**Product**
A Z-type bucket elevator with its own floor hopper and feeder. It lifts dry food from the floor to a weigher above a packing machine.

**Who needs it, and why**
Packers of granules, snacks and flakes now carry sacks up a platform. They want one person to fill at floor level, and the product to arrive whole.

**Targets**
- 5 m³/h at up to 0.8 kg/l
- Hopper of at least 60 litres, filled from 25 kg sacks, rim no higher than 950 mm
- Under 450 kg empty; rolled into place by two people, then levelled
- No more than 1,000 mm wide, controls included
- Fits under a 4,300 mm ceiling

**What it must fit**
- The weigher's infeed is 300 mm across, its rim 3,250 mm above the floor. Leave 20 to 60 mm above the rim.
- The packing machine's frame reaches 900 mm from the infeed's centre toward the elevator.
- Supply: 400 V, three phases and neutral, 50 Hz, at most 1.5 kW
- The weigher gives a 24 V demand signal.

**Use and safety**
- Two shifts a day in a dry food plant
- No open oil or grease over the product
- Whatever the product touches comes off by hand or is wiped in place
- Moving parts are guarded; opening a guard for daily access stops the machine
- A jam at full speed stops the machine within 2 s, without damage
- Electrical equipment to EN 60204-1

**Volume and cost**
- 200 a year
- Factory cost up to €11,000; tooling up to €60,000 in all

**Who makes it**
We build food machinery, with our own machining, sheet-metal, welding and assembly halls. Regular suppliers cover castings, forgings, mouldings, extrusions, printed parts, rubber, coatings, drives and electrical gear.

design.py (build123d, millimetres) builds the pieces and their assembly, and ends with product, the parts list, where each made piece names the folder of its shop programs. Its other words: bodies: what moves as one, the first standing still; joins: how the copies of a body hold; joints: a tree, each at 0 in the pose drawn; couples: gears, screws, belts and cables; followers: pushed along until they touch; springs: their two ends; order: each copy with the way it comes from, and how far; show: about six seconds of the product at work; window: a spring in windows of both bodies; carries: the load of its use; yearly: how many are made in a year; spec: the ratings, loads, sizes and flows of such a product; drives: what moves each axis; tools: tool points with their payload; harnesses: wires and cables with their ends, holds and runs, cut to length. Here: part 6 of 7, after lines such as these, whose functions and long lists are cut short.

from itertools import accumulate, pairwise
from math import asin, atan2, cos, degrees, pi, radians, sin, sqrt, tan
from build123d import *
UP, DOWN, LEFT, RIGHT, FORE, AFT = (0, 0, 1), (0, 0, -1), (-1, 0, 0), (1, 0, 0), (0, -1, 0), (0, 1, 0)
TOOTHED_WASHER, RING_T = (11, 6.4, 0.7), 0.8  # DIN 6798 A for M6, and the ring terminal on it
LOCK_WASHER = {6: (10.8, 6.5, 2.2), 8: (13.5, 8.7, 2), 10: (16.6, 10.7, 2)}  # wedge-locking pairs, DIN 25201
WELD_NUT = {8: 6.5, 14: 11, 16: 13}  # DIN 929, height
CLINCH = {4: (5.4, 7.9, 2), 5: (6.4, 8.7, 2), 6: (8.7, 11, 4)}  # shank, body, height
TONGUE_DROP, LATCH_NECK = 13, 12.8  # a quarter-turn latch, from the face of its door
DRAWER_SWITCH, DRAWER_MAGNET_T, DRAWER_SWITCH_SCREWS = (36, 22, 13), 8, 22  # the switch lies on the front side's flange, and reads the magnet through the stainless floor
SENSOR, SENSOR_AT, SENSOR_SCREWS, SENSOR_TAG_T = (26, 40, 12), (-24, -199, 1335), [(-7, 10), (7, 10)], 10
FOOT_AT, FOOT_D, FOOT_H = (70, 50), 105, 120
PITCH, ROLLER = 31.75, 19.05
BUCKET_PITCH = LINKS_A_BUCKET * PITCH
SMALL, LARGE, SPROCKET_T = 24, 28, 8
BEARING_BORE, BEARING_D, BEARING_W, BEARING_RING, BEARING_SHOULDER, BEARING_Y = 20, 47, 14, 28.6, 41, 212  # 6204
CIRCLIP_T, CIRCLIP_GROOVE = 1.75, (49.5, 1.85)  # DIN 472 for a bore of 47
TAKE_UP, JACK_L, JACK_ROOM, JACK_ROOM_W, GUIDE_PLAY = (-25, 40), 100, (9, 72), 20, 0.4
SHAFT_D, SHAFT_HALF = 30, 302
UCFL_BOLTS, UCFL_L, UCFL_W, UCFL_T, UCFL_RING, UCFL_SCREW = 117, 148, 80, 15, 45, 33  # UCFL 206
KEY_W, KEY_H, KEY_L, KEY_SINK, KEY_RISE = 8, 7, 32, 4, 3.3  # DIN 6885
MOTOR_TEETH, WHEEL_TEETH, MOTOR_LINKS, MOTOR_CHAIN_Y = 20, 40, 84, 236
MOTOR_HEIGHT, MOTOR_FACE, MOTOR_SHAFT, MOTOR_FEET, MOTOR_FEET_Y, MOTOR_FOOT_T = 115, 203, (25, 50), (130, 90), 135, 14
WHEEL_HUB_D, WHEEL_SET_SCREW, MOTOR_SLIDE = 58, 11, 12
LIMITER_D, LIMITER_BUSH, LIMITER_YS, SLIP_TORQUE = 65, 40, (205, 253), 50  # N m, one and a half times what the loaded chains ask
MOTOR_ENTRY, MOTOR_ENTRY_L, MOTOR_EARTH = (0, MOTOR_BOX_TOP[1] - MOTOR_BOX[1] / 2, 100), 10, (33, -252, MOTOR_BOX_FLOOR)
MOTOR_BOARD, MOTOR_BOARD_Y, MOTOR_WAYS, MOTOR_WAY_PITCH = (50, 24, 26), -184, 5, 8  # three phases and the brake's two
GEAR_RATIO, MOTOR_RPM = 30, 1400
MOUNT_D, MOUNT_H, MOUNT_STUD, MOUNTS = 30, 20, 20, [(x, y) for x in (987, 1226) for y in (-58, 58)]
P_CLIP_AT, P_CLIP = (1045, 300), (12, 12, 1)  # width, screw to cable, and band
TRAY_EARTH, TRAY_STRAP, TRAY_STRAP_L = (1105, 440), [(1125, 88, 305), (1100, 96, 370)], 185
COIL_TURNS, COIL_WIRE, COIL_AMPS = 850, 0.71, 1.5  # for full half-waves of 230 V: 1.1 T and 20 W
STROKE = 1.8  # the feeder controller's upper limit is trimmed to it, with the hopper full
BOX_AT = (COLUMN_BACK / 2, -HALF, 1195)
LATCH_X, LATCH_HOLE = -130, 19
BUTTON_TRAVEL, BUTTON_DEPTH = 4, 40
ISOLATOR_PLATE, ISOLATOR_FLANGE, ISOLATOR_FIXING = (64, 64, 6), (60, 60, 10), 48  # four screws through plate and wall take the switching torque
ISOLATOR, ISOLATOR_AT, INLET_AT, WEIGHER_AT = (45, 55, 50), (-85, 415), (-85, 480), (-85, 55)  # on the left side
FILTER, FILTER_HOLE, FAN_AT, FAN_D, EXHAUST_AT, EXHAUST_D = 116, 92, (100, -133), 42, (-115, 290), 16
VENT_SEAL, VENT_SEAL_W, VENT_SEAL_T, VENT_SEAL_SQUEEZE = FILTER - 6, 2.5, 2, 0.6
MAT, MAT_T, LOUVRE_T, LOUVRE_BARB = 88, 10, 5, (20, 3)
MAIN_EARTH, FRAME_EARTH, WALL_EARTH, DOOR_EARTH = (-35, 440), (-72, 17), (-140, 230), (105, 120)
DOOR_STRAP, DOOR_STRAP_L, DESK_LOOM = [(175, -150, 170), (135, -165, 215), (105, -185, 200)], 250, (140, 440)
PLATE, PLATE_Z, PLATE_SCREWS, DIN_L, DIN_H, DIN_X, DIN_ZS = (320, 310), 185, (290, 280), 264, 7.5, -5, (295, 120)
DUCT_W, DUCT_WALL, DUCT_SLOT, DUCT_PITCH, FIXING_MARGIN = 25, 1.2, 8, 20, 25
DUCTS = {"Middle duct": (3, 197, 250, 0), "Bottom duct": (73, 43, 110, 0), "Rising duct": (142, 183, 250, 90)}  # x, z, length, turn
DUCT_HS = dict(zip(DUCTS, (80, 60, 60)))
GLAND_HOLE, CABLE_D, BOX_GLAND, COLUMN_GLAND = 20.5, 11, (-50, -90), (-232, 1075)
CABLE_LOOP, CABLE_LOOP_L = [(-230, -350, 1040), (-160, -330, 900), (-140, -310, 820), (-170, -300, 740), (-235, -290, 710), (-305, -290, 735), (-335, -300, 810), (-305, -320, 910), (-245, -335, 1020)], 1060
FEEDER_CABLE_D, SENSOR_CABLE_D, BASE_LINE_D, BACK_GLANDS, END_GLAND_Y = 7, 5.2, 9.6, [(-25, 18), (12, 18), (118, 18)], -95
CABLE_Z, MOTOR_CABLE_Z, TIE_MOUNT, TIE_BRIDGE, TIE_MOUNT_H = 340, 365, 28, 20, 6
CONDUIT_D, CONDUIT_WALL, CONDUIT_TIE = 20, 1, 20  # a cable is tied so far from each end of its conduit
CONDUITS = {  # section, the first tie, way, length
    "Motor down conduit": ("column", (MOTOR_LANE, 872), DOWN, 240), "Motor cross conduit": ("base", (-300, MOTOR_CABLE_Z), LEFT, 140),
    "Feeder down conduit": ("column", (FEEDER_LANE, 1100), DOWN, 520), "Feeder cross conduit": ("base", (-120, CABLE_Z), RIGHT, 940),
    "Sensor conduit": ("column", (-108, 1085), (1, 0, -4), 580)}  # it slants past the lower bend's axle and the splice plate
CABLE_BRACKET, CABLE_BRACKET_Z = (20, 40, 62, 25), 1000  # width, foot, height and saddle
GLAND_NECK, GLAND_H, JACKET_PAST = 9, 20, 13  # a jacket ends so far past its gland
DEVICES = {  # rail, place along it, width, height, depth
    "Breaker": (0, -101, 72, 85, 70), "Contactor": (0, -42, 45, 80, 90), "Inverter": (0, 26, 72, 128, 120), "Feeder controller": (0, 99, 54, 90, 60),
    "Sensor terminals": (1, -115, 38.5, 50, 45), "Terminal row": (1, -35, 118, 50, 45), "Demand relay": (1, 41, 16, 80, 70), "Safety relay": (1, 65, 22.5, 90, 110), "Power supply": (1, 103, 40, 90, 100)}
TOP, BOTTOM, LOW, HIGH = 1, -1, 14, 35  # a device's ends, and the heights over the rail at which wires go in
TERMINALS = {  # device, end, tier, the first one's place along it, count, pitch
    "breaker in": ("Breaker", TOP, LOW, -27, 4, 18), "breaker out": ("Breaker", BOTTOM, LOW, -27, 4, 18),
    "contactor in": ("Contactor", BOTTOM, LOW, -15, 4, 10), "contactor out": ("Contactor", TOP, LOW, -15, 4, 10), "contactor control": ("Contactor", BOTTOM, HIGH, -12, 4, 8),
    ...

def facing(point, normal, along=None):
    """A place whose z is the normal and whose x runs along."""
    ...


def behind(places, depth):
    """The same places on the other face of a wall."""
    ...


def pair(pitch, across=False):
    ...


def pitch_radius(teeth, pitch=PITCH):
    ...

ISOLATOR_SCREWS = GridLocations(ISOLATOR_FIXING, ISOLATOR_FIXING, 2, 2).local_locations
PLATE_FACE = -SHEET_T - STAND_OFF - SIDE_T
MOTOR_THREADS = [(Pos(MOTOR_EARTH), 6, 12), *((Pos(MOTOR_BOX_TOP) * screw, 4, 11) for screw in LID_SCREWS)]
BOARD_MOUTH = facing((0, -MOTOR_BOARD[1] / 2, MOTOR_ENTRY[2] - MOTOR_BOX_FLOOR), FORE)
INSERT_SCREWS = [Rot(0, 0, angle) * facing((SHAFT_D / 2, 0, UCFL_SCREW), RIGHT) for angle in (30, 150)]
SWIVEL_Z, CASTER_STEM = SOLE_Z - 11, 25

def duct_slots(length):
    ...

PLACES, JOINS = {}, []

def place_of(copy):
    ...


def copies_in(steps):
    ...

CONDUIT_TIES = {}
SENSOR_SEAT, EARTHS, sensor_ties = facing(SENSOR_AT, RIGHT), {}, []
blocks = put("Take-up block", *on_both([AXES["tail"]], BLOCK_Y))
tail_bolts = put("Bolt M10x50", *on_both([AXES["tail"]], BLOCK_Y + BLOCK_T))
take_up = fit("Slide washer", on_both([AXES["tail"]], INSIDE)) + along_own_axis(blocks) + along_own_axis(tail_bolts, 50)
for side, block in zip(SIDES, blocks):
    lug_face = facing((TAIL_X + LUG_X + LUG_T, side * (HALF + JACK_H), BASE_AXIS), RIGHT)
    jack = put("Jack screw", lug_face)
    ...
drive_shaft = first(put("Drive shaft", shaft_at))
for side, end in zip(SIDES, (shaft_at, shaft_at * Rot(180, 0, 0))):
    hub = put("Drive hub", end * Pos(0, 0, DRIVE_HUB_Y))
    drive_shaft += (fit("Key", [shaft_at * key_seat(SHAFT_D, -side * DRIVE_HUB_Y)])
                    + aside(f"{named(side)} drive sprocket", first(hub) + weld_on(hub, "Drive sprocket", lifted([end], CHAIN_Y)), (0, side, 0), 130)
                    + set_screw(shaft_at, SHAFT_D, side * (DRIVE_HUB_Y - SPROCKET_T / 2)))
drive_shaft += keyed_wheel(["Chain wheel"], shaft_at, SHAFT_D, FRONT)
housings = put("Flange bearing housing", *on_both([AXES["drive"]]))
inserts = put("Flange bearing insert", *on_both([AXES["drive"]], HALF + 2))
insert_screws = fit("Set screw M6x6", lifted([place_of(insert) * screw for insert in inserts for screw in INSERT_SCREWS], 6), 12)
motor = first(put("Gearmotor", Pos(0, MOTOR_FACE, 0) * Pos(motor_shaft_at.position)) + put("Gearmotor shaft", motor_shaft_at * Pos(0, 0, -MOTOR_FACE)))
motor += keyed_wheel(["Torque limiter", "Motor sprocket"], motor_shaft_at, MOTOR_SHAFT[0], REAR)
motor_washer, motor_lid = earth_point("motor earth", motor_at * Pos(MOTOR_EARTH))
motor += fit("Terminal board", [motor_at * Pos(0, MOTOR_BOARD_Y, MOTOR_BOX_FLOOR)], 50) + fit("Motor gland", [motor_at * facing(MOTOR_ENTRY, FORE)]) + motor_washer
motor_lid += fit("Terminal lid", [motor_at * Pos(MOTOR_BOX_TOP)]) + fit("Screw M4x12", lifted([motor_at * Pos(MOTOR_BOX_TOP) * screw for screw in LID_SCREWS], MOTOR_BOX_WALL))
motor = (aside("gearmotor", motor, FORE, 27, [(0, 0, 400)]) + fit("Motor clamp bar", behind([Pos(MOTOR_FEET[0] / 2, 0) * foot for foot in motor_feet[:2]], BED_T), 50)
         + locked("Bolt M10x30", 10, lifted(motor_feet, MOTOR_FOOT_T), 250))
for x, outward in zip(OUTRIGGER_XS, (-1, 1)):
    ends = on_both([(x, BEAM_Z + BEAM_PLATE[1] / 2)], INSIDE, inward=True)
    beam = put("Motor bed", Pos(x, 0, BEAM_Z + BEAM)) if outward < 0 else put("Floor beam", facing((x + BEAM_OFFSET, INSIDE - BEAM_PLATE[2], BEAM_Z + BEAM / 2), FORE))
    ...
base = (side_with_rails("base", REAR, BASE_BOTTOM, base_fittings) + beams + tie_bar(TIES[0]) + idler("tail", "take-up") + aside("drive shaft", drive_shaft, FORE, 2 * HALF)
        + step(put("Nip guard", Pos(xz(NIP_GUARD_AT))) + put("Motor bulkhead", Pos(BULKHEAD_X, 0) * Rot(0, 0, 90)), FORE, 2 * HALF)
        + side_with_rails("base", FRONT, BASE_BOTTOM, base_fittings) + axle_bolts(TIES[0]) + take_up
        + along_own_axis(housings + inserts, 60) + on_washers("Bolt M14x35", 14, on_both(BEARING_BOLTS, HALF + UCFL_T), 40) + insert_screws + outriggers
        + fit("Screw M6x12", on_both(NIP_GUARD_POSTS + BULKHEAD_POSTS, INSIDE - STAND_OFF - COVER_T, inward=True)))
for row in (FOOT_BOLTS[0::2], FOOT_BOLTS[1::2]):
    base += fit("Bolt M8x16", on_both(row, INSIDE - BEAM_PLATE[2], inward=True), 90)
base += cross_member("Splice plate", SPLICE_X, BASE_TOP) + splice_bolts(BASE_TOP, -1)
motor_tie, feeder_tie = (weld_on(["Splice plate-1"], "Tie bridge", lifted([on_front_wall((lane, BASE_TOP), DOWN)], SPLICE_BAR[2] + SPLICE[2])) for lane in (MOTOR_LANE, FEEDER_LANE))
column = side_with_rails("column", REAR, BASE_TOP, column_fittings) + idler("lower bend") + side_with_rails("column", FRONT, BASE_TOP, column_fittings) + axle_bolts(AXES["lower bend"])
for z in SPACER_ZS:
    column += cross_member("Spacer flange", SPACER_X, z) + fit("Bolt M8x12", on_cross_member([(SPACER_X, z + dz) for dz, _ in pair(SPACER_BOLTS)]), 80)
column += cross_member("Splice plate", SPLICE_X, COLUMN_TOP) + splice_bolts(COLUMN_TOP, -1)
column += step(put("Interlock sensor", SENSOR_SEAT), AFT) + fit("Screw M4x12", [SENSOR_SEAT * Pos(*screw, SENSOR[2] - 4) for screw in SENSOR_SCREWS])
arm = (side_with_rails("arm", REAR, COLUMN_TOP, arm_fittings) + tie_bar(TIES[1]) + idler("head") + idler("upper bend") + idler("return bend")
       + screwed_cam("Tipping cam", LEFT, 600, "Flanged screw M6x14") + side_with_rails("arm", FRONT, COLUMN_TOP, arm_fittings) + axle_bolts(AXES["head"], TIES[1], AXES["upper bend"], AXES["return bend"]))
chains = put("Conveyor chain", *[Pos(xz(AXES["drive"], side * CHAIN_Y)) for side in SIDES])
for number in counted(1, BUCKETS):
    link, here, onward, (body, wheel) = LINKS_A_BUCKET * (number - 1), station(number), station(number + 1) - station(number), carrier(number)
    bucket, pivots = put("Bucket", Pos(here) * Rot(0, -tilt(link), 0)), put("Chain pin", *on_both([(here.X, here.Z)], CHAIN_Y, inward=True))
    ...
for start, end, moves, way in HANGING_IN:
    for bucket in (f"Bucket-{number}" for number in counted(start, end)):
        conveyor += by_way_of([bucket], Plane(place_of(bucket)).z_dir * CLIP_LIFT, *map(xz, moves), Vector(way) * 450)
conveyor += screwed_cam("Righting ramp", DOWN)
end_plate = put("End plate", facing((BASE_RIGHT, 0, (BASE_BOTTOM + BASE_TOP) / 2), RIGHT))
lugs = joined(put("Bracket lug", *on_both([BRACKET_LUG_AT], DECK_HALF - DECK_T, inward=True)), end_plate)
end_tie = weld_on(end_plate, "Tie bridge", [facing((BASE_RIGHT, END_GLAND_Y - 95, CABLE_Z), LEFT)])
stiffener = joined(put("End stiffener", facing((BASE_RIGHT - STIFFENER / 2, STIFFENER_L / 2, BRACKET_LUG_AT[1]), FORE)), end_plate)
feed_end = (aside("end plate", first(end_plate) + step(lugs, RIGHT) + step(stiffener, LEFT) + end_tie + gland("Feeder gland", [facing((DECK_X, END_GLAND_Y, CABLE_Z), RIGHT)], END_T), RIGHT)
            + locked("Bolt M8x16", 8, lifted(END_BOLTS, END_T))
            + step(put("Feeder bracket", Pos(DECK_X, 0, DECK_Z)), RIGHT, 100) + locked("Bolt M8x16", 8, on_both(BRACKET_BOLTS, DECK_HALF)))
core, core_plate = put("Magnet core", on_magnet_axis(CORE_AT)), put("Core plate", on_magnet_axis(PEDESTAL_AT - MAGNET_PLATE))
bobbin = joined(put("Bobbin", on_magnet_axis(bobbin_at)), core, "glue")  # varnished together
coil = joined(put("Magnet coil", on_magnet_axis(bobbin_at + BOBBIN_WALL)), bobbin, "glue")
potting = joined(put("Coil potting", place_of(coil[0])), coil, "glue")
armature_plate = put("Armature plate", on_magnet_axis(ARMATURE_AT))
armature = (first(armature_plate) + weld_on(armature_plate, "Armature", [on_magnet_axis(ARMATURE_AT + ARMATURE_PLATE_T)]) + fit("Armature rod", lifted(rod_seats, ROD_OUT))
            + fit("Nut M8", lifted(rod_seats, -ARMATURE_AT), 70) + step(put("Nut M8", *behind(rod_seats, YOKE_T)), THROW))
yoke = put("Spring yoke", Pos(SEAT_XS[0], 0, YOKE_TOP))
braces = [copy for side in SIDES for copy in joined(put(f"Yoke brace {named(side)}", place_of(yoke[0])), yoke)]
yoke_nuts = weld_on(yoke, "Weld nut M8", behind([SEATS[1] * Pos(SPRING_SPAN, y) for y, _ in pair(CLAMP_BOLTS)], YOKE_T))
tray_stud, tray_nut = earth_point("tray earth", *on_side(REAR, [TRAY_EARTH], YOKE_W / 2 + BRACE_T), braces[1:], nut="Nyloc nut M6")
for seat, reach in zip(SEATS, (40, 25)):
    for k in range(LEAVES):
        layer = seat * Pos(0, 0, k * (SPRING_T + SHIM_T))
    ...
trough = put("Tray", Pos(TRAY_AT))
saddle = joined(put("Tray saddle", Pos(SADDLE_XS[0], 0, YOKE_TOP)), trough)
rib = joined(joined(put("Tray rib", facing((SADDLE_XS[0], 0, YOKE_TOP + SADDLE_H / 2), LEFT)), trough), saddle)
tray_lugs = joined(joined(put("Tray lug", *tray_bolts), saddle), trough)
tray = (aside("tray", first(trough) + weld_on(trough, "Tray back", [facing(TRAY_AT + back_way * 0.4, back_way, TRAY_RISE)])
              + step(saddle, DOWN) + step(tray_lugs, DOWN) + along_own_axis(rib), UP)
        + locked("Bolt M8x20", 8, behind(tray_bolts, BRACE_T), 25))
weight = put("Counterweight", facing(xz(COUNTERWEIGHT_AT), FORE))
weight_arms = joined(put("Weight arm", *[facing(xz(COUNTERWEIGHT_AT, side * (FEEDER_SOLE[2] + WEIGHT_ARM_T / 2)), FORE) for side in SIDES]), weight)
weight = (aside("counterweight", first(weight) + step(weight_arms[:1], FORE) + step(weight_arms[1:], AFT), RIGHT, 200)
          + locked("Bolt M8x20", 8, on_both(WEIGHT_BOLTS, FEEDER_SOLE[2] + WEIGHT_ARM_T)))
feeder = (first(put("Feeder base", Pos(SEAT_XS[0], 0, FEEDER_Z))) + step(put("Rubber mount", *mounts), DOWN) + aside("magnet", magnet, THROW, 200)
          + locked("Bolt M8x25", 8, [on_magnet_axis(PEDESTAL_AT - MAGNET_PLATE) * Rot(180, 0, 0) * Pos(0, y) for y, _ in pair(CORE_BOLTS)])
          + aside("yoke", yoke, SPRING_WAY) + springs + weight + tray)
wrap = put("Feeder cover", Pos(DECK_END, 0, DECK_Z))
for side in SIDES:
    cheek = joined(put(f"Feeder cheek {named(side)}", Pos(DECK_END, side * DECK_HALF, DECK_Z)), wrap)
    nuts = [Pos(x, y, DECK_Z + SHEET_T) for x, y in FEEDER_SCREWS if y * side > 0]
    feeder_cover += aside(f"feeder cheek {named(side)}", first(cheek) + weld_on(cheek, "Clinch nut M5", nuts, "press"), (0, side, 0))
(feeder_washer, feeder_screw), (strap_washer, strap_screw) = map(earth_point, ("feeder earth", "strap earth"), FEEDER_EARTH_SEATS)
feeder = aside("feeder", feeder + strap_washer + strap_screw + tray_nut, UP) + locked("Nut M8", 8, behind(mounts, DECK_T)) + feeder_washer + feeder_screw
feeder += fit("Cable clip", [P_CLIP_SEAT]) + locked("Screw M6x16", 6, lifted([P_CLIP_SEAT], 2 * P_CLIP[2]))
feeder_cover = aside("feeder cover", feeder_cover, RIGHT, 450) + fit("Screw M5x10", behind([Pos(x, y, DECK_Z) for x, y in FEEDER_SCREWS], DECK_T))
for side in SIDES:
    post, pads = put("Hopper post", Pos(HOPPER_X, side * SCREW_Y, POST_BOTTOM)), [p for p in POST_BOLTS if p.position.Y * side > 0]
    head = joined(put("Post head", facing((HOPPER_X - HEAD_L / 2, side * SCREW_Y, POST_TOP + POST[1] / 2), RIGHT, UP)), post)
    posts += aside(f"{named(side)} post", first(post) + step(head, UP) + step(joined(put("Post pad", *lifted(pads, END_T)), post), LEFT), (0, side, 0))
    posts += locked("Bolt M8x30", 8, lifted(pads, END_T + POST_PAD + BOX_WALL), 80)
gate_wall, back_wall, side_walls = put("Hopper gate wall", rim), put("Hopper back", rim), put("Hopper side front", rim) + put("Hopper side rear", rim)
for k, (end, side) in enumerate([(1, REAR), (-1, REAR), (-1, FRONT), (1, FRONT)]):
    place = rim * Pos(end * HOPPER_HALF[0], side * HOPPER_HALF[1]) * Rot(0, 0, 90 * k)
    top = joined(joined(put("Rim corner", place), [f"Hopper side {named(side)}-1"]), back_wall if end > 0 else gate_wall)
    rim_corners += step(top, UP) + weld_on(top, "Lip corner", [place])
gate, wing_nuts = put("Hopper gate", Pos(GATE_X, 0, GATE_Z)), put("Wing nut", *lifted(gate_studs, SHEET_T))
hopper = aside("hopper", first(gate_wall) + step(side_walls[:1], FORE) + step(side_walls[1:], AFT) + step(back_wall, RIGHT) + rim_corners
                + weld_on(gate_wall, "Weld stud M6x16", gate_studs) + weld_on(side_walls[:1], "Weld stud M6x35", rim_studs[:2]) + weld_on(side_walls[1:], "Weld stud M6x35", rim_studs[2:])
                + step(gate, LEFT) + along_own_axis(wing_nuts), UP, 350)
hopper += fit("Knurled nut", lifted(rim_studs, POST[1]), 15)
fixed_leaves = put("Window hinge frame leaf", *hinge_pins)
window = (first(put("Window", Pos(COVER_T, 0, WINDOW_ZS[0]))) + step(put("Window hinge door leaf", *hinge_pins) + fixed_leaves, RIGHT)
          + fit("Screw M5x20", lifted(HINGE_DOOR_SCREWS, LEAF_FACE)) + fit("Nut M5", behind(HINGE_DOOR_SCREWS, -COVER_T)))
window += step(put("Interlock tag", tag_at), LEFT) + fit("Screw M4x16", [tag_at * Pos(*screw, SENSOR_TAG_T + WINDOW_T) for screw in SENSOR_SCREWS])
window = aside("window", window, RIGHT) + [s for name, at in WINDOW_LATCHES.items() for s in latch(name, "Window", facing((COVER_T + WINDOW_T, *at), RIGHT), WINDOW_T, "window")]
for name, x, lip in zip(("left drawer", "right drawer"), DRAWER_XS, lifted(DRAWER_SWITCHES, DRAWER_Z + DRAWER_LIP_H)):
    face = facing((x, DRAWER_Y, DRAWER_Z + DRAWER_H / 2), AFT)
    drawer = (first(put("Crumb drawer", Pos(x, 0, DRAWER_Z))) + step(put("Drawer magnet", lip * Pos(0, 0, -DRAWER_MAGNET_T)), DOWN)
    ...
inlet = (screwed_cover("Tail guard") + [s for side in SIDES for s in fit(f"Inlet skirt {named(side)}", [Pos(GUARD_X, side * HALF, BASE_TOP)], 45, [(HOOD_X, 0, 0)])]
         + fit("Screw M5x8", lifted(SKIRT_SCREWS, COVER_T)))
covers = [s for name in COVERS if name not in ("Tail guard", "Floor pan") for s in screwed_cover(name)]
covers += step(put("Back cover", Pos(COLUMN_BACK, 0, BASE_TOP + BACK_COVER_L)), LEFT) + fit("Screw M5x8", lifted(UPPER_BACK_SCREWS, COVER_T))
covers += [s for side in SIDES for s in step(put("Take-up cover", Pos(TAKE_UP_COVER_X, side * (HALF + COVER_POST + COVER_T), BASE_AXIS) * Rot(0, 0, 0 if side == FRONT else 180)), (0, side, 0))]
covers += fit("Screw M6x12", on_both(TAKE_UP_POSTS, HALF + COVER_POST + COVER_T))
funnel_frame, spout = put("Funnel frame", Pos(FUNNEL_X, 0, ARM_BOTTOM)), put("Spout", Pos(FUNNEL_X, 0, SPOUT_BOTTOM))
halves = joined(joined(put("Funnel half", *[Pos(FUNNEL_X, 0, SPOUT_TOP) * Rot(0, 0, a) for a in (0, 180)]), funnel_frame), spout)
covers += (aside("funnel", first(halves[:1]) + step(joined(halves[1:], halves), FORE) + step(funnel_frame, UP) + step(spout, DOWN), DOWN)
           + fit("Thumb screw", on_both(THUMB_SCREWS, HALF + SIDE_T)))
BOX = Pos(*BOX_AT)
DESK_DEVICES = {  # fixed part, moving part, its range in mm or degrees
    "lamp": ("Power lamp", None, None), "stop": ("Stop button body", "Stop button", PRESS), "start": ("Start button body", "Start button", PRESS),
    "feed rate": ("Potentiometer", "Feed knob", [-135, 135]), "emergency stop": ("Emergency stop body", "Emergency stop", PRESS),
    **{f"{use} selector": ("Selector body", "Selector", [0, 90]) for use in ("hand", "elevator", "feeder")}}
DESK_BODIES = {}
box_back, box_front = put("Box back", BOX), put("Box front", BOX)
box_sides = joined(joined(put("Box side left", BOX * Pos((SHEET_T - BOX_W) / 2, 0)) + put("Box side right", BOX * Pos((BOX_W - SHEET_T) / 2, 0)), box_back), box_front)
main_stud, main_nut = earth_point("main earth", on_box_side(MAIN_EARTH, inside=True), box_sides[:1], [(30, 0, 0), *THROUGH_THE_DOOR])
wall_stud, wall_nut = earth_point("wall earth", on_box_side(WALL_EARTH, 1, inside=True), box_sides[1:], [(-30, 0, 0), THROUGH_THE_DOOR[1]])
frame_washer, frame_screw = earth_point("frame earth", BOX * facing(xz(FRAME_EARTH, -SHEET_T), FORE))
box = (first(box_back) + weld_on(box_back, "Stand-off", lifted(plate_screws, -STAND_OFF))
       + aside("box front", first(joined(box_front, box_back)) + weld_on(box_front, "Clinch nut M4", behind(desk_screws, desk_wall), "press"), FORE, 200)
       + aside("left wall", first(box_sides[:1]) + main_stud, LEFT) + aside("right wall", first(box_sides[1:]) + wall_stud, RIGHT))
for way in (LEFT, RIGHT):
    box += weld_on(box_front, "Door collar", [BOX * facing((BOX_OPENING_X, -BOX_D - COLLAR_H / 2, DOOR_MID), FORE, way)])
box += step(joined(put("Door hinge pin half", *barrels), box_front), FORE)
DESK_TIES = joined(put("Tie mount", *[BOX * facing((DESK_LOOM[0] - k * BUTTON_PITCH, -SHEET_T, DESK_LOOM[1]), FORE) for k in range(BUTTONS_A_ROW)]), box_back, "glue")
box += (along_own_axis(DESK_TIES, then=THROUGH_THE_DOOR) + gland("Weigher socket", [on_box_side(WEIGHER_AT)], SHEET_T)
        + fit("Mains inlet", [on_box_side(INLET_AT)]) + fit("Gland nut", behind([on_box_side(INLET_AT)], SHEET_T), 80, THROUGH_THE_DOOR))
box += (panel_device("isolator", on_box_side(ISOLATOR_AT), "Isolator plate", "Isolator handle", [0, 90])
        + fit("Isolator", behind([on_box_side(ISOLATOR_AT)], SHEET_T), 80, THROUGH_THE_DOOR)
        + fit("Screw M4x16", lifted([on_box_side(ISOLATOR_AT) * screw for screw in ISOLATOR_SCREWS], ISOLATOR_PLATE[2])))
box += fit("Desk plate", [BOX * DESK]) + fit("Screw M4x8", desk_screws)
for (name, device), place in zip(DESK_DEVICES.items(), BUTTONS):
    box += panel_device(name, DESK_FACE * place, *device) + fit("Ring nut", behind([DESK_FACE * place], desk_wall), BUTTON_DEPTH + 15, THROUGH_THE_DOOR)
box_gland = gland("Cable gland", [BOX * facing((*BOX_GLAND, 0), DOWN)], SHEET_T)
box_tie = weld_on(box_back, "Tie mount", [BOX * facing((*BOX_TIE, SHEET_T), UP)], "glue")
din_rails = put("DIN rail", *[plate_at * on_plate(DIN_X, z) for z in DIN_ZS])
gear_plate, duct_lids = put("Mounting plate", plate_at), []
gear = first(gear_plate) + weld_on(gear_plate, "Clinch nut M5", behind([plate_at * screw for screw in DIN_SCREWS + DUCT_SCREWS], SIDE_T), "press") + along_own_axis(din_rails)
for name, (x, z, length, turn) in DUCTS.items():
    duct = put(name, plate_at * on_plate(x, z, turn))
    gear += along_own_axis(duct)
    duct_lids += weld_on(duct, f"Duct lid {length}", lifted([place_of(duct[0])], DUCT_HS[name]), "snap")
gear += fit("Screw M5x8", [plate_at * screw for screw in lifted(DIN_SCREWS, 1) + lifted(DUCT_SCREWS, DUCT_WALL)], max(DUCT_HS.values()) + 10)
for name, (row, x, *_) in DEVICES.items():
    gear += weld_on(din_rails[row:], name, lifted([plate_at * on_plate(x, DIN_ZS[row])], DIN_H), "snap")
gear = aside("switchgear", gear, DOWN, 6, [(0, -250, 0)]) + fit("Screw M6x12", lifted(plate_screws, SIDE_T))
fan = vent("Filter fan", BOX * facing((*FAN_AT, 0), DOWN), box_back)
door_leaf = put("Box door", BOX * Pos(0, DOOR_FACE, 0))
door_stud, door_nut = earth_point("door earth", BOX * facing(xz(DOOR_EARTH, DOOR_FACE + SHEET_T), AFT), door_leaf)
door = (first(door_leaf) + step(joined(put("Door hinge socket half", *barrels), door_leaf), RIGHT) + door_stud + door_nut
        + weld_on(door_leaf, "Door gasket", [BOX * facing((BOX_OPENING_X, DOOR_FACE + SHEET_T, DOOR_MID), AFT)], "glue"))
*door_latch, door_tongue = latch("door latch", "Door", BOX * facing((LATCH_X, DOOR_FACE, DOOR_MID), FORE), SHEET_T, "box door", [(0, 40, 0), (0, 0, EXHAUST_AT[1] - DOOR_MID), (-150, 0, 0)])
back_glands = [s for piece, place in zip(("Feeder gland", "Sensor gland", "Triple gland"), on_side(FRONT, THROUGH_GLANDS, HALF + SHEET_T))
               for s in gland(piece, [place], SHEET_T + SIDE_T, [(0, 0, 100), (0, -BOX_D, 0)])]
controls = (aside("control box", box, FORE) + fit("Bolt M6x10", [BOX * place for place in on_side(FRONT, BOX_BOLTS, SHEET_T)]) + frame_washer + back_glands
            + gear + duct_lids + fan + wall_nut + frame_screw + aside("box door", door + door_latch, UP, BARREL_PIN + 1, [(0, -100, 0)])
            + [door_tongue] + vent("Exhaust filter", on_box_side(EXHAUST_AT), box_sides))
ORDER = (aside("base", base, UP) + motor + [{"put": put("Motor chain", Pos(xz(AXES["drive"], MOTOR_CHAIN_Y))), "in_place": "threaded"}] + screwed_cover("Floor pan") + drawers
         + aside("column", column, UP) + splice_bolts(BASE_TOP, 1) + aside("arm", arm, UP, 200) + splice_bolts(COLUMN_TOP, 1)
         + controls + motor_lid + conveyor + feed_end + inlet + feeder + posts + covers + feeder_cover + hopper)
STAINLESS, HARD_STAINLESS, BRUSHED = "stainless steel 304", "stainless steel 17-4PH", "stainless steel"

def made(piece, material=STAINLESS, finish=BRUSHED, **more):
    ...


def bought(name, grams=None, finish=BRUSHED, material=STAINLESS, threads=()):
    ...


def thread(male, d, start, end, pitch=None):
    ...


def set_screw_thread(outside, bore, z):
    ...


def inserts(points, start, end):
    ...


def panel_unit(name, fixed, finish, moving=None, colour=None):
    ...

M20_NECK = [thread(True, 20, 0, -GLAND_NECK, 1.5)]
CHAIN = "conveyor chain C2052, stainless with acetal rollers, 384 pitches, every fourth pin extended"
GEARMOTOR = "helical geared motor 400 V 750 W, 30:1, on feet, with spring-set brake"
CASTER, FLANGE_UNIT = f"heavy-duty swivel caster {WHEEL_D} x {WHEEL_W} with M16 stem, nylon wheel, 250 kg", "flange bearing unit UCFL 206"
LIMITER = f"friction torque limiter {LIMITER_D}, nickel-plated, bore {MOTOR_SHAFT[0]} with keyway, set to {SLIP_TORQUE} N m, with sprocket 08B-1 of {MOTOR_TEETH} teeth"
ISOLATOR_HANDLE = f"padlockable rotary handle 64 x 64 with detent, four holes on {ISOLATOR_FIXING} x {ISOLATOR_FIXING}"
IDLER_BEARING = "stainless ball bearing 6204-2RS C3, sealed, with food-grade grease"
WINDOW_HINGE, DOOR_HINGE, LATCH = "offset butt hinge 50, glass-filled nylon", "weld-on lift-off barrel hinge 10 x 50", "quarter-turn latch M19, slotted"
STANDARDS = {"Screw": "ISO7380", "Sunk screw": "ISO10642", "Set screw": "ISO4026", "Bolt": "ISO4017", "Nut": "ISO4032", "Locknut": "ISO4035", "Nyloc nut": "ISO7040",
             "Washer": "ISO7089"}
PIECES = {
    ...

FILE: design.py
    **made("Bobbin", "PA12", "black plastic"), **made("Magnet coil", "copper winding", "copper"), **made("Coil potting", "cast epoxy", "black plastic"),
    **made("Door gasket", "foam", "black rubber"), **made("Mounting plate", "galvanised steel DX51D", "zinc steel"),
    "Conveyor chain": bought(CHAIN, 10500), "Chain pin": bought(CHAIN),
    "Motor chain": bought(f"roller chain 08B-1, nickel-plated, lube-free, {MOTOR_LINKS} links", 740, "nickel", "steel C45"),
    "Chain wheel": bought(f"stainless sprocket 08B-1, {WHEEL_TEETH} teeth, bore {SHAFT_D} with keyway", threads=set_screw_thread(WHEEL_HUB_D, SHAFT_D, WHEEL_SET_SCREW)),
    "Torque limiter": bought(LIMITER, None, "nickel", "steel C45", set_screw_thread(LIMITER_D, MOTOR_SHAFT[0], -WHEEL_SET_SCREW)), "Motor sprocket": bought(LIMITER, None, "nickel", "steel C45"),
    "Gearmotor": bought(GEARMOTOR, 18560, "#56708c paint", "aluminium A380", [thread(False, 20, MOTOR_ENTRY, Vector(MOTOR_ENTRY) + (0, MOTOR_ENTRY_L, 0), 1.5),
                        *(thread(False, d, place.position, place.position - (0, 0, depth)) for place, d, depth in MOTOR_THREADS)]),
    "Terminal board": bought(GEARMOTOR, 40, "light grey plastic", "PA6"), "Terminal lid": bought(GEARMOTOR, 100, "#56708c paint", "aluminium A380"),
    "Gearmotor shaft": bought(GEARMOTOR, 300, "steel", "steel C45"),
    "Key": bought(f"stainless parallel key DIN 6885 A {KEY_W} x {KEY_H} x {KEY_L}"),
    "Flange bearing housing": bought(FLANGE_UNIT, 620, "black paint", "cast iron"),
    "Flange bearing insert": bought(FLANGE_UNIT, 310, "blackened steel", "bearing steel 100Cr6",
                                    [thread(False, 6, (screw * Pos(0, 0, (UCFL_RING - SHAFT_D) / 2)).position, screw.position) for screw in INSERT_SCREWS]),
    "Bearing inner ring": bought(IDLER_BEARING, 35, material="stainless steel 420"), "Bearing outer ring": bought(IDLER_BEARING, 71, material="stainless steel 420"),
    "Circlip": bought(f"circlip DIN 472 {BEARING_D} x {CIRCLIP_T}", material="stainless spring steel 301") | {"flexible": True},
    "Levelling foot": bought("levelling foot M16 x 90, nylon base 105", 330, "black plastic", threads=[thread(True, 16, 40, FOOT_H)]),
    "Caster stem": bought(CASTER, 190, threads=[thread(True, 16, 0, CASTER_STEM)]), "Caster fork": bought(CASTER, 240), "Caster wheel": bought(CASTER, 120, "black plastic", "PA6"),
    "Rubber mount": bought("rubber mount 30 x 20, M8 studs", 40, "black rubber", "rubber NR", [thread(True, 8, 0, -MOUNT_STUD), thread(True, 8, MOUNT_H, MOUNT_H + MOUNT_STUD)]),
    "Window hinge frame leaf": bought(WINDOW_HINGE, 25, "black plastic", "PA6-GF30"), "Window hinge door leaf": bought(WINDOW_HINGE, 15, "black plastic", "PA6-GF30"),
    "Door hinge pin half": bought(DOOR_HINGE), "Door hinge socket half": bought(DOOR_HINGE),
    "Latch housing": bought(LATCH, 25, "chrome", "zinc", [thread(True, LATCH_HOLE, 0, -LATCH_NECK, 1)]),
    **{f"{kind} latch tongue": bought(LATCH, 35, "chrome", "steel DC01") for kind in ("Window", "Door", "Drawer")},
    "Latch nut": bought("thin nut M19 x 1", threads=[thread(False, LATCH_HOLE, 0, 4, 1)]),
    **panel_unit("pilot lamp 22 mm, 24 V LED", "Power lamp", "#4a1c1c plastic"),
    **panel_unit("push button 22 mm, red, 1 NC, spring return", "Stop button body", "chrome", "Stop button", "#8e1c24 plastic"),
    **panel_unit("push button 22 mm, green, 1 NO, spring return", "Start button body", "chrome", "Start button", "#14684a plastic"),
    **panel_unit("potentiometer 22 mm, 10 kohm, with knob", "Potentiometer", "black plastic", "Feed knob", "black plastic"),
    **panel_unit("emergency stop 22 mm, mushroom 40, 2 NC, latching", "Emergency stop body", "yellow plastic", "Emergency stop", "#c0282d plastic"),
    **panel_unit("selector switch 22 mm, two positions, 1 NO", "Selector body", "chrome", "Selector", "black plastic"),
    "Isolator plate": bought(ISOLATOR_HANDLE, 30, "yellow plastic", "PC"), "Isolator handle": bought(ISOLATOR_HANDLE, 8, "#c0282d plastic", "PC"),
    "Ring nut": bought("ring nut M22 x 1", 3, "dark grey plastic", "PA6", [thread(False, 22, 0, 6, 1)]),
    "Isolator": bought("isolator switch 4-pole 400 V 16 A, for four-hole front mounting", 130, "grey plastic", "PA6", inserts([screw.position for screw in ISOLATOR_SCREWS], 0, ISOLATOR_FLANGE[2])),
    "Mains inlet": bought("mains inlet M12 power, K-coded, 4 poles and earth, 630 V 16 A, with leads", 45, threads=M20_NECK),
    "Weigher socket": bought("panel socket M12, A-coded, 4 poles, 24 V, with leads", 30, threads=M20_NECK),
    "Filter fan": bought("filter fan 24 V 3 W, 25 m3/h, IP54, for a 92 cut-out", 200, "light grey plastic", "ABS"),
    "Exhaust filter": bought("exhaust grille with filter mat, IP54, for a 92 cut-out", 60, "light grey plastic", "ABS"),
    "Dust mat": bought(f"polyester fleece mat G3, {MAT} x {MAT} x {MAT_T}", 2, "white plastic", "felt"), "Louvre": bought(f"snap-in louvre {MAT} x {MAT}", None, "light grey plastic", "ABS"),
    "Vent seal": bought(f"self-adhesive foam gasket {VENT_SEAL} x {VENT_SEAL} x {VENT_SEAL_T}", None, "black rubber", "foam"),
    **{name: bought(f"slotted wiring duct {DUCT_W} x {DUCT_HS[name]}, {name.split()[0].lower()} length {length}", None, "grey plastic", "PVC") for name, (_, _, length, _) in DUCTS.items()},
    **{f"Duct lid {length}": bought(f"wiring duct lid {DUCT_W} x {length}", None, "grey plastic", "PVC") for _, _, length, _ in DUCTS.values()},
    "Interlock sensor": bought("coded RFID safety sensor 24 V, 40 x 26 x 12, on under 6 and off over 15, two outputs, with cable", 30, "yellow plastic", "PA6"),
    "Interlock tag": bought("coded RFID tag 40 x 26 x 10, passive, with M4 inserts", 15, "yellow plastic", "PA6", inserts(SENSOR_SCREWS, SENSOR_TAG_T, 0)),
    "Rotation sensor": bought("inductive proximity sensor 24 V, 40 x 26 x 12, PNP, range 6 on all metals, with cable", 30, "black plastic", "PA6"),
    "Drawer switch": bought("coded magnetic safety switch 24 V, 36 x 22 x 13, on under 12 and off over 22, two contacts, with M4 inserts and cable", 25, "yellow plastic", "PA6",
                            inserts(pair(DRAWER_SWITCH_SCREWS), 0, DRAWER_SWITCH[2])),
    "Drawer magnet": bought("coded magnet 36 x 22 x 8 in a stainless case, tapped M4", 35, threads=inserts(pair(DRAWER_SWITCH_SCREWS), DRAWER_MAGNET_T, 0)),
    "DIN rail": bought(f"DIN rail 35 x {DIN_H} x {DIN_L}", finish="zinc steel", material="steel DC01"),
    "Breaker": bought("circuit breaker 4-pole 400 V C6", 450, "light grey plastic", "PA6"),
    "Contactor": bought("contactor 4-pole 400 V 9 A, with NC mirror contact, coil 24 V", 480, "dark grey plastic", "PA6"),
    "Inverter": bought("frequency inverter 400 V 750 W, with two-channel safe torque off and a pulse input that monitors the load's speed", 900, "dark grey plastic", "PC-ABS"),
    "Feeder controller": bought("thyristor feeder controller 230 V 4 A", 300, "light grey plastic", "PC-ABS"),
    "Terminal row": bought("row of 19 terminal blocks 2.5 mm2, three of them earthed to the rail", 200, "grey plastic", "PA6"),
    "Sensor terminals": bought("row of 11 terminal blocks 1.5 mm2", 50, "grey plastic", "PA6"),
    "Demand relay": bought("relay 24 V with socket, 2 changeover contacts", 70, "blue plastic", "PA6"),
    "Safety relay": bought("safety relay 24 V, two channels, two outputs, monitored start", 180, "yellow plastic", "PA6"),
    "Power supply": bought("power supply 230 V to 24 V 40 W", 300, "light grey plastic", "PC-ABS"),
    **{piece: bought(f"cable gland M20 x 1.5, {grips} mm", 40, threads=M20_NECK) for piece, grips in (("Cable gland", "7 to 13"), ("Feeder gland", "5 to 9"), ("Sensor gland", "3 to 6.5"))},
    "Triple gland": bought("cable gland M20 x 1.5, with a seal for three cables of 4 to 5 mm", 40, threads=M20_NECK),
    "Motor gland": bought("EMC cable gland M20 x 1.5, 7 to 13 mm", 45, threads=M20_NECK),
    "Earth stud": bought("earth weld stud ISO 13918 M6 x 16", threads=[thread(True, 6, 1, 16)]), "Toothed washer": bought("toothed washer DIN 6798 A 6.4"),
    **{f"Lock washer M{d}": bought(f"wedge-locking washer pair DIN 25201 {bore} x {outside}") for d, (outside, bore, _) in LOCK_WASHER.items()},
    **{f"Clinch nut M{d}": bought(f"CLINCH M{d}", material=HARD_STAINLESS) for d in CLINCH},  # harder than the sheet that they are pressed into
    "Slide washer": bought("thick washer DIN 1441 11 x 20 x 2.5"),
    "Tie mount": bought(f"self-adhesive cable tie mount {TIE_MOUNT} x {TIE_MOUNT}", 2, "white plastic", "PA6"),
    "Tie bridge": bought(f"stainless weld-on cable tie mount {TIE_BRIDGE} x {TIE_BRIDGE}"), "Cable clip": bought(f"rubber-lined P-clip DIN 3016, {FEEDER_CABLE_D} x {P_CLIP[0]}"),
    "Flanged screw M6x14": bought("flanged button head screw ISO 7380-2 M6 x 14", threads=[thread(True, 6, 0, -14)]),
    "Flanged screw M6x16": bought("flanged button head screw ISO 7380-2 M6 x 16, with locking patch DIN 267-28", threads=[thread(True, 6, 0, -16)]),
    "Gland nut": bought("gland locknut M20 x 1.5", threads=[thread(False, 20, 0, 4, 1.5)]),
    "Jack screw": bought(f"ISO4017 M10x{JACK_L}"), "Armature rod": bought("ROD M8x65"), "Wing nut": bought("DIN315 M6"),
    "Knurled nut": bought("thin knurled nut DIN 467 M6", threads=[thread(False, 6, 0, 6)]),
    "Thumb screw": bought("knurled thumb screw DIN 464 M6 x 10", threads=[thread(True, 6, 0, -10)]),
    **{f"Weld stud M{d}x{length}": bought(f"weld stud ISO 13918 M{d} x {length}", threads=[thread(True, d, 1, length)]) for d, length in ((6, 16), (6, 35))},
    **{f"Weld nut M{d}": bought(f"weld nut DIN 929 M{d}", threads=[thread(False, d, 0, height)]) for d, height in WELD_NUT.items()}}

for piece in PLACES.keys() - PIECES.keys():  # stainless fasteners, and all that is made of stainless steel
    kind, _, size = piece.rpartition(" ")
    PIECES |= {piece: bought(f"{STANDARDS[kind]} {size}")} if kind in STANDARDS else made(piece)

SHAFT_RPM = MOTOR_RPM / GEAR_RATIO * MOTOR_TEETH / WHEEL_TEETH
CHAIN_SPEED = SHAFT_RPM / 60 * SMALL * PITCH
CHAIN_PULL = 0.96 * SLIP_TORQUE * 1000 * WHEEL_TEETH / MOTOR_TEETH / pitch_radius(SMALL)  # at which the limiter slips, after the motor chain's loss
ONE_PITCH = [*({"move": {"conveyor": BUCKET_PITCH * k / 4, "tray": STROKE / 2 * (-1) ** k}, "seconds": BUCKET_PITCH / CHAIN_SPEED / 4, "steady": True} for k in range(1, 5)),
             {"move": {"conveyor": 0}, "seconds": 0.0001}]


# ======== Wiring
# Supply: 400 V, three phases, neutral and earth, 6 A, from the mains inlet through the isolator, the breaker and the contactor.
# Ahead of the breaker the wires are sized for the 16 A fuse of the building.
# Gearmotor, 750 W and 1.9 A: from the inverter; its brake, 230 V and 0.2 A: through the inverter's relay; both by the motor line.
# Feeder magnet, 230 V half-waves, 1.5 A: from the feeder controller, whose rate the knob sets, by the feeder line.
# 24 V, 1.7 A, from the power supply ahead of the contactor: fan, lamp, relays, the window's sensor, the rotation sensor and the weigher's socket.
# The control wires share the ducts with the mains wires, a tier above them, and are insulated for 600 V.
# The two outputs of the window's sensor pass both drawers' switches, by the base line, and the emergency stop to the safety relay,
# which Stop drops, and which Start sets only through the contactor's mirror contact.
# Its first output holds the contactor in and feeds one safe-torque-off input of the inverter; its second feeds the other, and the run signal.
# The weigher's demand relay or the hand selector passes that signal on to the inverter, through the elevator selector.
# The inverter's running output starts the feeder through the feeder selector.
# The rotation sensor, by the base line, gives the inverter's pulse input six pulses a turn of the drive shaft, 0.43 s apart at full speed. When two fail to come,
# as the limiter slips on a jam, the inverter trips: the brake sets and the feeder stops, and both stay so until Stop and Start have been pressed.
# Earth: from the inlet to the main stud; from the screw that bonds box and column to the terminal row, inverter, motor and feeder; by straps to the door and,
# past the glass-fibre leaves, to the tray.

END_LENGTH = {"ferrule": 5, "ring M6": 11}


def end_at(copy, by, place, **more):
    """The wires leave along the place's z, in a row along its x."""
    return {"on": copy, "by": by, "at": list(place.position), "out": list(Plane(place).z_dir), "row": list(Plane(place).x_dir), **more}


def terminals(name):
    device, end, tier, start, count, pitch = TERMINALS[name]
    mouth = facing((start + (count - 1) * pitch / 2, end * DEVICES[device][3] / 2, tier), (0, end, 0))
    return end_at(f"{device}-1", "ferrule", place_of(f"{device}-1") * mouth, pitch=pitch)


def at_the_back(copy, by, depth, pitch):
    return end_at(copy, by, *behind([place_of(copy)], depth), pitch=pitch)


def ring(name, out):
    seat = place_of(EARTHS[name]) * Pos(0, 0, TOOTHED_WASHER[2])
    return {"on": EARTHS[name], "by": "ring M6", "at": list(seat.position), "out": out, "row": list(Plane(seat).z_dir)}


def hold(copy, d):
    at, saddle = Plane(place_of(copy)), {"Tie mount": TIE_MOUNT_H, "Tie bridge": TIE_MOUNT_H, "Cable bracket": CABLE_BRACKET[2]}.get(copy.rpartition("-")[0])
    if saddle:
        return {"tie": copy, "at": list(at.origin + at.z_dir * (saddle + d / 2)), "along": list(at.x_dir)}
    if copy == "Cable clip-1":
        return {"by": copy, "at": list(at.from_local_coords((0, P_CLIP[1], P_CLIP[2] + d / 2))), "along": list(at.x_dir), "after": copy}
    return {"by": copy, "at": list(at.origin + at.z_dir * (GLAND_H / 2)), "along": list(at.z_dir)}


def stripped(place):
    return {"by": "strip", "at": list(place.position), "along": list(Plane(place).z_dir)}


ENDS = {name: terminals(name) for name in TERMINALS} | {name: at_the_back(DESK_BODIES[name][0], "ferrule", BUTTON_DEPTH, 4.5) for name in DESK_DEVICES} | {
    "inlet": at_the_back("Mains inlet-1", "lead", 9, 3.8), "weigher socket": at_the_back("Weigher socket-1", "lead", 9, 2),
    **{name: end_at("Isolator-1", "ferrule", place_of("Isolator-1") * Pos(0, y, ISOLATOR[2]), pitch=10) for name, (y, _) in zip(("isolator out", "isolator in"), pair(ISOLATOR[1] - 15))},
    "fan": end_at("Filter fan-1", "lead", BOX * facing((FAN_AT[0] - 38, FAN_AT[1] + 38, FAN_D), UP), pitch=2),
    **{name: ring(name, out) for name, out in (("main earth", UP), ("frame earth", LEFT), ("wall earth", DOWN), ("door earth", UP), ("feeder earth", LEFT), ("motor earth", AFT),
                                               ("strap earth", LEFT), ("tray earth", DOWN))}}


def ahead(end, reach):
    return Vector(ENDS[end]["at"]) + Vector(ENDS[end]["out"]) * reach


def in_box(x, y, z):
    return Vector(BOX_AT) + (x, y, z)


class Loom:
    """Single wires that are dressed by hand inside the box. A net goes from terminal to terminal, with twin ferrules where it goes on."""

    def __init__(self, name, after, size, *nets):
        self.holds, self.runs = {}, []
        wires = [[net, a, b, f"{size} {colour}", amps] for net, colour, amps, way in nets for a, b in pairwise(way.split(" > "))]
        self.ends = {end: ENDS[end] for wire in wires for end in (pin.partition(".")[0] for pin in wire[1:3])}
        HARNESSES.append({"name": name, "after": after, "ends": self.ends, "holds": self.holds, "runs": self.runs, "wires": wires})

    def branch(self, name, at, along=RIGHT):
        self.holds[name] = {"at": list(at), "along": along}
        return name

    def spot(self, stop):
        if isinstance(stop, Vector):
            return stop
        return Vector(self.holds[stop]["at"]) if stop in self.holds else ahead(stop, END_LENGTH.get(ENDS[stop]["by"], 0))

    def lay(self, *stops, **more):
        """A run by ends, holds and corners; each free length is its way, less what the rounded corners save."""
        via, start = [stops[0]], 0
        for k in (k for k in range(1, len(stops)) if isinstance(stops[k], str)):
            legs = [self.spot(b) - self.spot(a) for a, b in pairwise(stops[start:k + 1])]
            saved = sum(min(a.length, b.length, 25) * radians(a.get_angle(b)) ** 2 / 12 for a, b in pairwise(legs))
            via += [round(sum(leg.length for leg in legs) - saved, 1), *map(list, stops[start + 1:k]), stops[k]]
            start = k
        self.runs.append({"via": via, "dressed": True, **more})

    def gather(self, duct, tier):
        """Leads each group of wires through the nearest slot into a level duct and along it to the right. Gives the stops that lead on."""
        x, z, length, _ = DUCTS[duct]
        lane = in_box(x, PLATE_FACE - DIN_H - tier, z)
        facing_it = [end for end in self.ends if end in TERMINALS and abs(ahead(end, 45).Z - lane.Z) < 20]
        trunk = []
        for end in sorted(facing_it, key=lambda end: ENDS[end]["at"][0]):
            slot = lane + (min(duct_slots(length), key=lambda slot: abs(lane.X + slot - ENDS[end]["at"][0])), 0, 0)
            stub = [end, slot - Vector(ENDS[end]["out"]) * (DUCT_W / 2 + 3), slot]
            if not trunk:
                trunk = stub
                continue
            branch = self.branch(f"{duct} {slot.X - lane.X + length / 2:.0f}", slot + (DUCT_PITCH / 2 + 2, 0, 0))
            self.lay(*stub, branch)
            if trunk != [branch]:
                self.lay(*trunk, branch, **({} if trunk[-1] == slot else {"in": f"{duct}-1"}))
            trunk = [branch]
        return [*trunk, lane + (DUCTS["Rising duct"][0] - x, 0, 0)]


def poles(way, amps, count=4):
    return [(net, colour, amps, " > ".join(f"{end}.{k}" for end in way)) for k, (net, colour) in enumerate((("L1", "brown"), ("L2", "black"), ("L3", "grey"), ("N", "blue"))[:count], 1)]


HARNESSES, IN_THE_RISER = [], {"in": "Rising duct-1"}
EMPTY_BOX, ON_THE_BENCH, IN_PLACE = copies_in(box_gland)[-1], "Power supply-1", "@filter fan"  # the steps after which looms are laid
loom = Loom("Inlet leads", EMPTY_BOX, "2.5 mm2", *poles(("inlet", "isolator in"), 4.5), ("PE", "green-yellow", 0, "inlet.5 > main earth.1"))
loom.lay("inlet", loom.branch("fork", ahead("inlet", 25)), ahead("inlet", 90), ahead("isolator in", 48), "isolator in")
loom.lay("fork", ahead("inlet", 45), ahead("inlet", 45) + (0, MAIN_EARTH[0] - INLET_AT[0], 0), ahead("main earth", INLET_AT[1] - MAIN_EARTH[1]) + (3, 0, 0), "main earth")

loom = Loom("Isolator link", EMPTY_BOX, "2.5 mm2", *poles(("isolator out", "breaker in"), 4.5))
loom.lay("isolator out", ahead("isolator out", 40), ahead("breaker in", 55), "breaker in")

loom = Loom("Contactor loom", ON_THE_BENCH, "1.5 mm2", *poles(("contactor out", "inverter in"), 2.6, 3), ("L1", "brown", 0.2, "contactor out.1 > inverter in.4"),
            ("L3", "grey", COIL_AMPS, "contactor out.3 > controller in.1"), ("N", "blue", COIL_AMPS, "contactor out.4 > controller in.2"))
over = {end: Vector(*ENDS[end]["at"][:2], BOX_AT[2] + 400) for end in loom.ends}
loom.lay("contactor out", over["contactor out"], loom.branch("fork", over["inverter in"] - (25, 0, 0)), over["inverter in"], "inverter in")
loom.lay("fork", over["controller in"], "controller in")

loom = Loom("Power loom", ON_THE_BENCH, "1.5 mm2", *poles(("breaker out", "contactor in"), 4.5),
            ("L2", "black", 0.3, "breaker out.2 > supply in.1"), ("N", "blue", 0.3, "breaker out.4 > supply in.2"),
            *((net, "black", 1.9, f"inverter out.{k} > motor terminals.{k}") for k, net in enumerate("UVW", 1)), ("PE", "green-yellow", 0, "inverter out.4 > motor terminals.4"),
            ("BRAKE", "red", 0.2, "inverter out.5 > motor terminals.5"), ("N", "blue", 0.2, "controller out.3 > motor terminals.6"),
            ("FEED", "brown", COIL_AMPS, "controller out.1 > feeder terminals.1"), ("N", "blue", COIL_AMPS, "controller out.2 > feeder terminals.2"),
            ("PE", "green-yellow", 0, "earth terminals.1 > feeder terminals.3"))
loom.lay(*loom.gather("Middle duct", LOW), *loom.gather("Bottom duct", LOW)[::-1], **IN_THE_RISER)

loom = Loom("Control loom", EMPTY_BOX, "AWG22 600 V", *((net, "white" if net == "0V" else "blue", 0.5, way) for net, way in (
    ("+24V", "supply out.1 > fan terminals.1 > interlock terminals.1 > weigher terminals.1 > rotation terminals.1"), ("+24V", "supply out.2 > stop.1"),
    ("0V", "supply out.3 > fan terminals.2 > interlock terminals.3 > weigher terminals.2 > rotation terminals.2"), ("PULSE", "rotation terminals.3 > inverter control.6"),
    ("0V", "supply out.4 > safety out.1 > demand coil.2 > controller control.2 > inverter control.2 > contactor control.2 > lamp.2"),
    ("READY", "stop.2 > start.1 > safety in.1 > safety out.2"), ("START", "start.2 > contactor control.3"), ("RESET", "contactor control.4 > safety in.4"),
    ("ON", "safety out.3 > inverter control.4 > contactor control.1 > lamp.1"), ("ENABLE", "safety out.4 > inverter control.5 > demand contact.1 > hand selector.1"),
    ("GUARD1", "interlock terminals.2 > left drawer terminals.1"), ("LINK1", "left drawer terminals.2 > right drawer terminals.1"),
    ("SHUT1", "right drawer terminals.2 > emergency stop.1"), ("SAFE1", "emergency stop.2 > safety in.2"),
    ("GUARD2", "interlock terminals.4 > left drawer terminals.3"), ("LINK2", "left drawer terminals.4 > right drawer terminals.3"),
    ("SHUT2", "right drawer terminals.4 > emergency stop.3"), ("SAFE2", "emergency stop.4 > safety in.3"),
    ("WEIGHER", "weigher terminals.3 > demand coil.1"), ("DEMAND", "demand contact.2 > hand selector.2 > elevator selector.1"),
    ("RUN", "elevator selector.2 > inverter control.1"), ("RUNNING", "inverter control.3 > feeder selector.1"), ("SHAKE", "feeder selector.2 > controller control.1"),
    *((net, f"feed rate.{k} > controller control.{k + 2}") for k, net in enumerate(("RATE_LOW", "RATE", "RATE_HIGH"), 1)))))
*middle, corner = loom.gather("Middle duct", HIGH)
loom.lay(*middle, corner, loom.branch("riser", corner + (0, 0, 25), UP), **IN_THE_RISER)
loom.lay(*loom.gather("Bottom duct", HIGH), "riser", **IN_THE_RISER)
loom.holds |= {mount: hold(mount, 10) for mount in DESK_TIES}
trunk = ["riser", Vector(corner.X, corner.Y, BOX_AT[2] + 340), loom.spot(DESK_TIES[0]) + (35, 0, 0)]
for mount, upper, lower in zip(DESK_TIES, list(DESK_DEVICES)[3::-1], list(DESK_DEVICES)[:3:-1]):
    fork = loom.branch(f"to {upper}", loom.spot(mount) - (20, 0, 0))
    loom.lay(*trunk, mount, fork, cover="ties")
    for device in (upper, lower):
        loom.lay(fork, loom.spot(fork) - (15, 0, 0), ahead(device, 30), device)
    trunk = [fork]

loom = Loom("Earth link", IN_PLACE, "2.5 mm2", ("PE", "green-yellow", 0, "frame earth.1 > earth field.1"))
loom.lay("frame earth", ahead("frame earth", 28) - (0, 3, 0), ahead("earth field", 75) - (28, 0, 0), ahead("earth field", 45), "earth field")
loom = Loom("Weigher leads", IN_PLACE, "0.5 mm2", *((net, colour, 0.1, f"weigher socket.{pin} > weigher field.{k}")
                                         for k, (net, colour, pin) in enumerate((("+24V", "brown", 1), ("0V", "blue", 3), ("WEIGHER", "black", 4)), 1)))
loom.lay("weigher socket", ahead("weigher socket", 50), ahead("weigher field", 35), "weigher field")
loom = Loom("Fan leads", IN_PLACE, "0.5 mm2", ("+24V", "red", 0.13, "fan.1 > fan field.1"), ("0V", "black", 0.13, "fan.2 > fan field.2"))
loom.lay("fan", ahead("fan", 20), ahead("fan field", 33) - (0, 45, 0), ahead("fan field", 33), "fan field")
loom = Loom("Door strap", IN_PLACE, "2.5 mm2 flex", ("PE", "green-yellow", 0, "wall earth.1 > door earth.1"))
loom.runs.append(["wall earth", DOOR_STRAP_L, *(list(in_box(*point)) for point in DOOR_STRAP), "door earth"])
loom = Loom("Tray strap", EARTHS["strap earth"], "2.5 mm2 flex", ("PE", "green-yellow", 0, "strap earth.1 > tray earth.1"))
loom.runs.append(["strap earth", TRAY_STRAP_L, *map(list, TRAY_STRAP), "tray earth"])


def line(name, jacket, way, kind, d, size, cores, load, **more):
    """A cable from its terminals, whose jacket starts behind a gland. way: glands, tie mounts, lengths and points in turn."""
    cores = [[net, str(k), str(k), colour, amps] for k, (net, colour, amps) in enumerate(cores, 1)]
    HARNESSES.append({"name": f"{name.capitalize()} line", "after": IN_PLACE, "holds": {copy: hold(copy, d) for copy in way if isinstance(copy, str)},
                      "ends": {"terminals": ENDS[f"{name} field"] | {"fitted_in_place": True}, "jacket": stripped(jacket), "load": load, **more},
                      "runs": [{"via": ["terminals", way[0], "jacket"], "cover": "sleeve"}, ["jacket", *way[1:], "load"]], "cables": [{"kind": kind, "d": d, "from": "jacket", "to": "load", "cores": cores}],
                      "wires": [[net, f"terminals.{pin}", f"jacket.{pin}", f"{size} {colour}", amps] for net, pin, _, colour, amps in cores]})
    return HARNESSES[-1]


def tails(harness, runs, pins):
    """Where the jacket ends, the cores go on singly to these pins."""
    harness["runs"] += runs
    harness["wires"] += [[net, f"load.{pin}", to, f"1.5 mm2 {colour}", amps] for (net, pin, _, colour, amps), to in zip(harness["cables"][0]["cores"], pins)]


def through(name):
    before, after = CONDUIT_TIES[name]
    return [before, CONDUITS[name][-1] + 2 * CONDUIT_TIE, after]


PAST_NECK, PAST_CAP = GLAND_NECK + JACKET_PAST, GLAND_H + JACKET_PAST
motor_line = line("motor", *behind([place_of("Cable gland-2")], PAST_NECK),
                  [88, PAST_NECK + GLAND_H / 2, "Cable gland-2", CABLE_LOOP_L, *map(list, CABLE_LOOP), "Cable gland-1", 126, "Cable bracket-1", 147,
                   *through("Motor down conduit"), 138, *copies_in(motor_tie), 144, *through("Motor cross conduit"), 204, "Motor gland-1", PAST_NECK + GLAND_H / 2],  # the last bend is left free, as the motor slides
                  "7x1.5 screened cable", CABLE_D, "1.5 mm2", [("U", "black", 1.9), ("V", "brown", 1.9), ("W", "grey", 1.9), ("PE", "green-yellow", 0), ("BRAKE", "red", 0.2), ("N", "blue", 0.2)],
                  stripped(*behind([place_of("Motor gland-1")], PAST_NECK)), earth=ENDS["motor earth"] | {"fitted_in_place": True},
                  board=end_at("Terminal board-1", "ferrule", place_of("Terminal board-1") * BOARD_MOUTH, pitch=MOTOR_WAY_PITCH, fitted_in_place=True))
tails(motor_line, [["load", 64, "board"], ["load", 94, list(ahead("motor earth", 36) + (-14, 0, 5)), "earth"]], ("board.1", "board.2", "board.3", "earth.1", "board.4", "board.5"))
line("interlock", place_of("Sensor gland-1") * Pos(0, 0, 24), [82, 14, "Sensor gland-1", 125, copies_in(sensor_ties)[0], 145, copies_in(sensor_ties)[1], 128],
     "4x0.34 cable", SENSOR_CABLE_D, "0.34 mm2", [("+24V", "brown", 0.1), ("GUARD1", "white", 0.05), ("0V", "blue", 0.1), ("GUARD2", "black", 0.05)],
     end_at("Interlock sensor-1", "lead", SENSOR_SEAT * facing((0, SENSOR[1] / 2, SENSOR[2] / 2), AFT)))
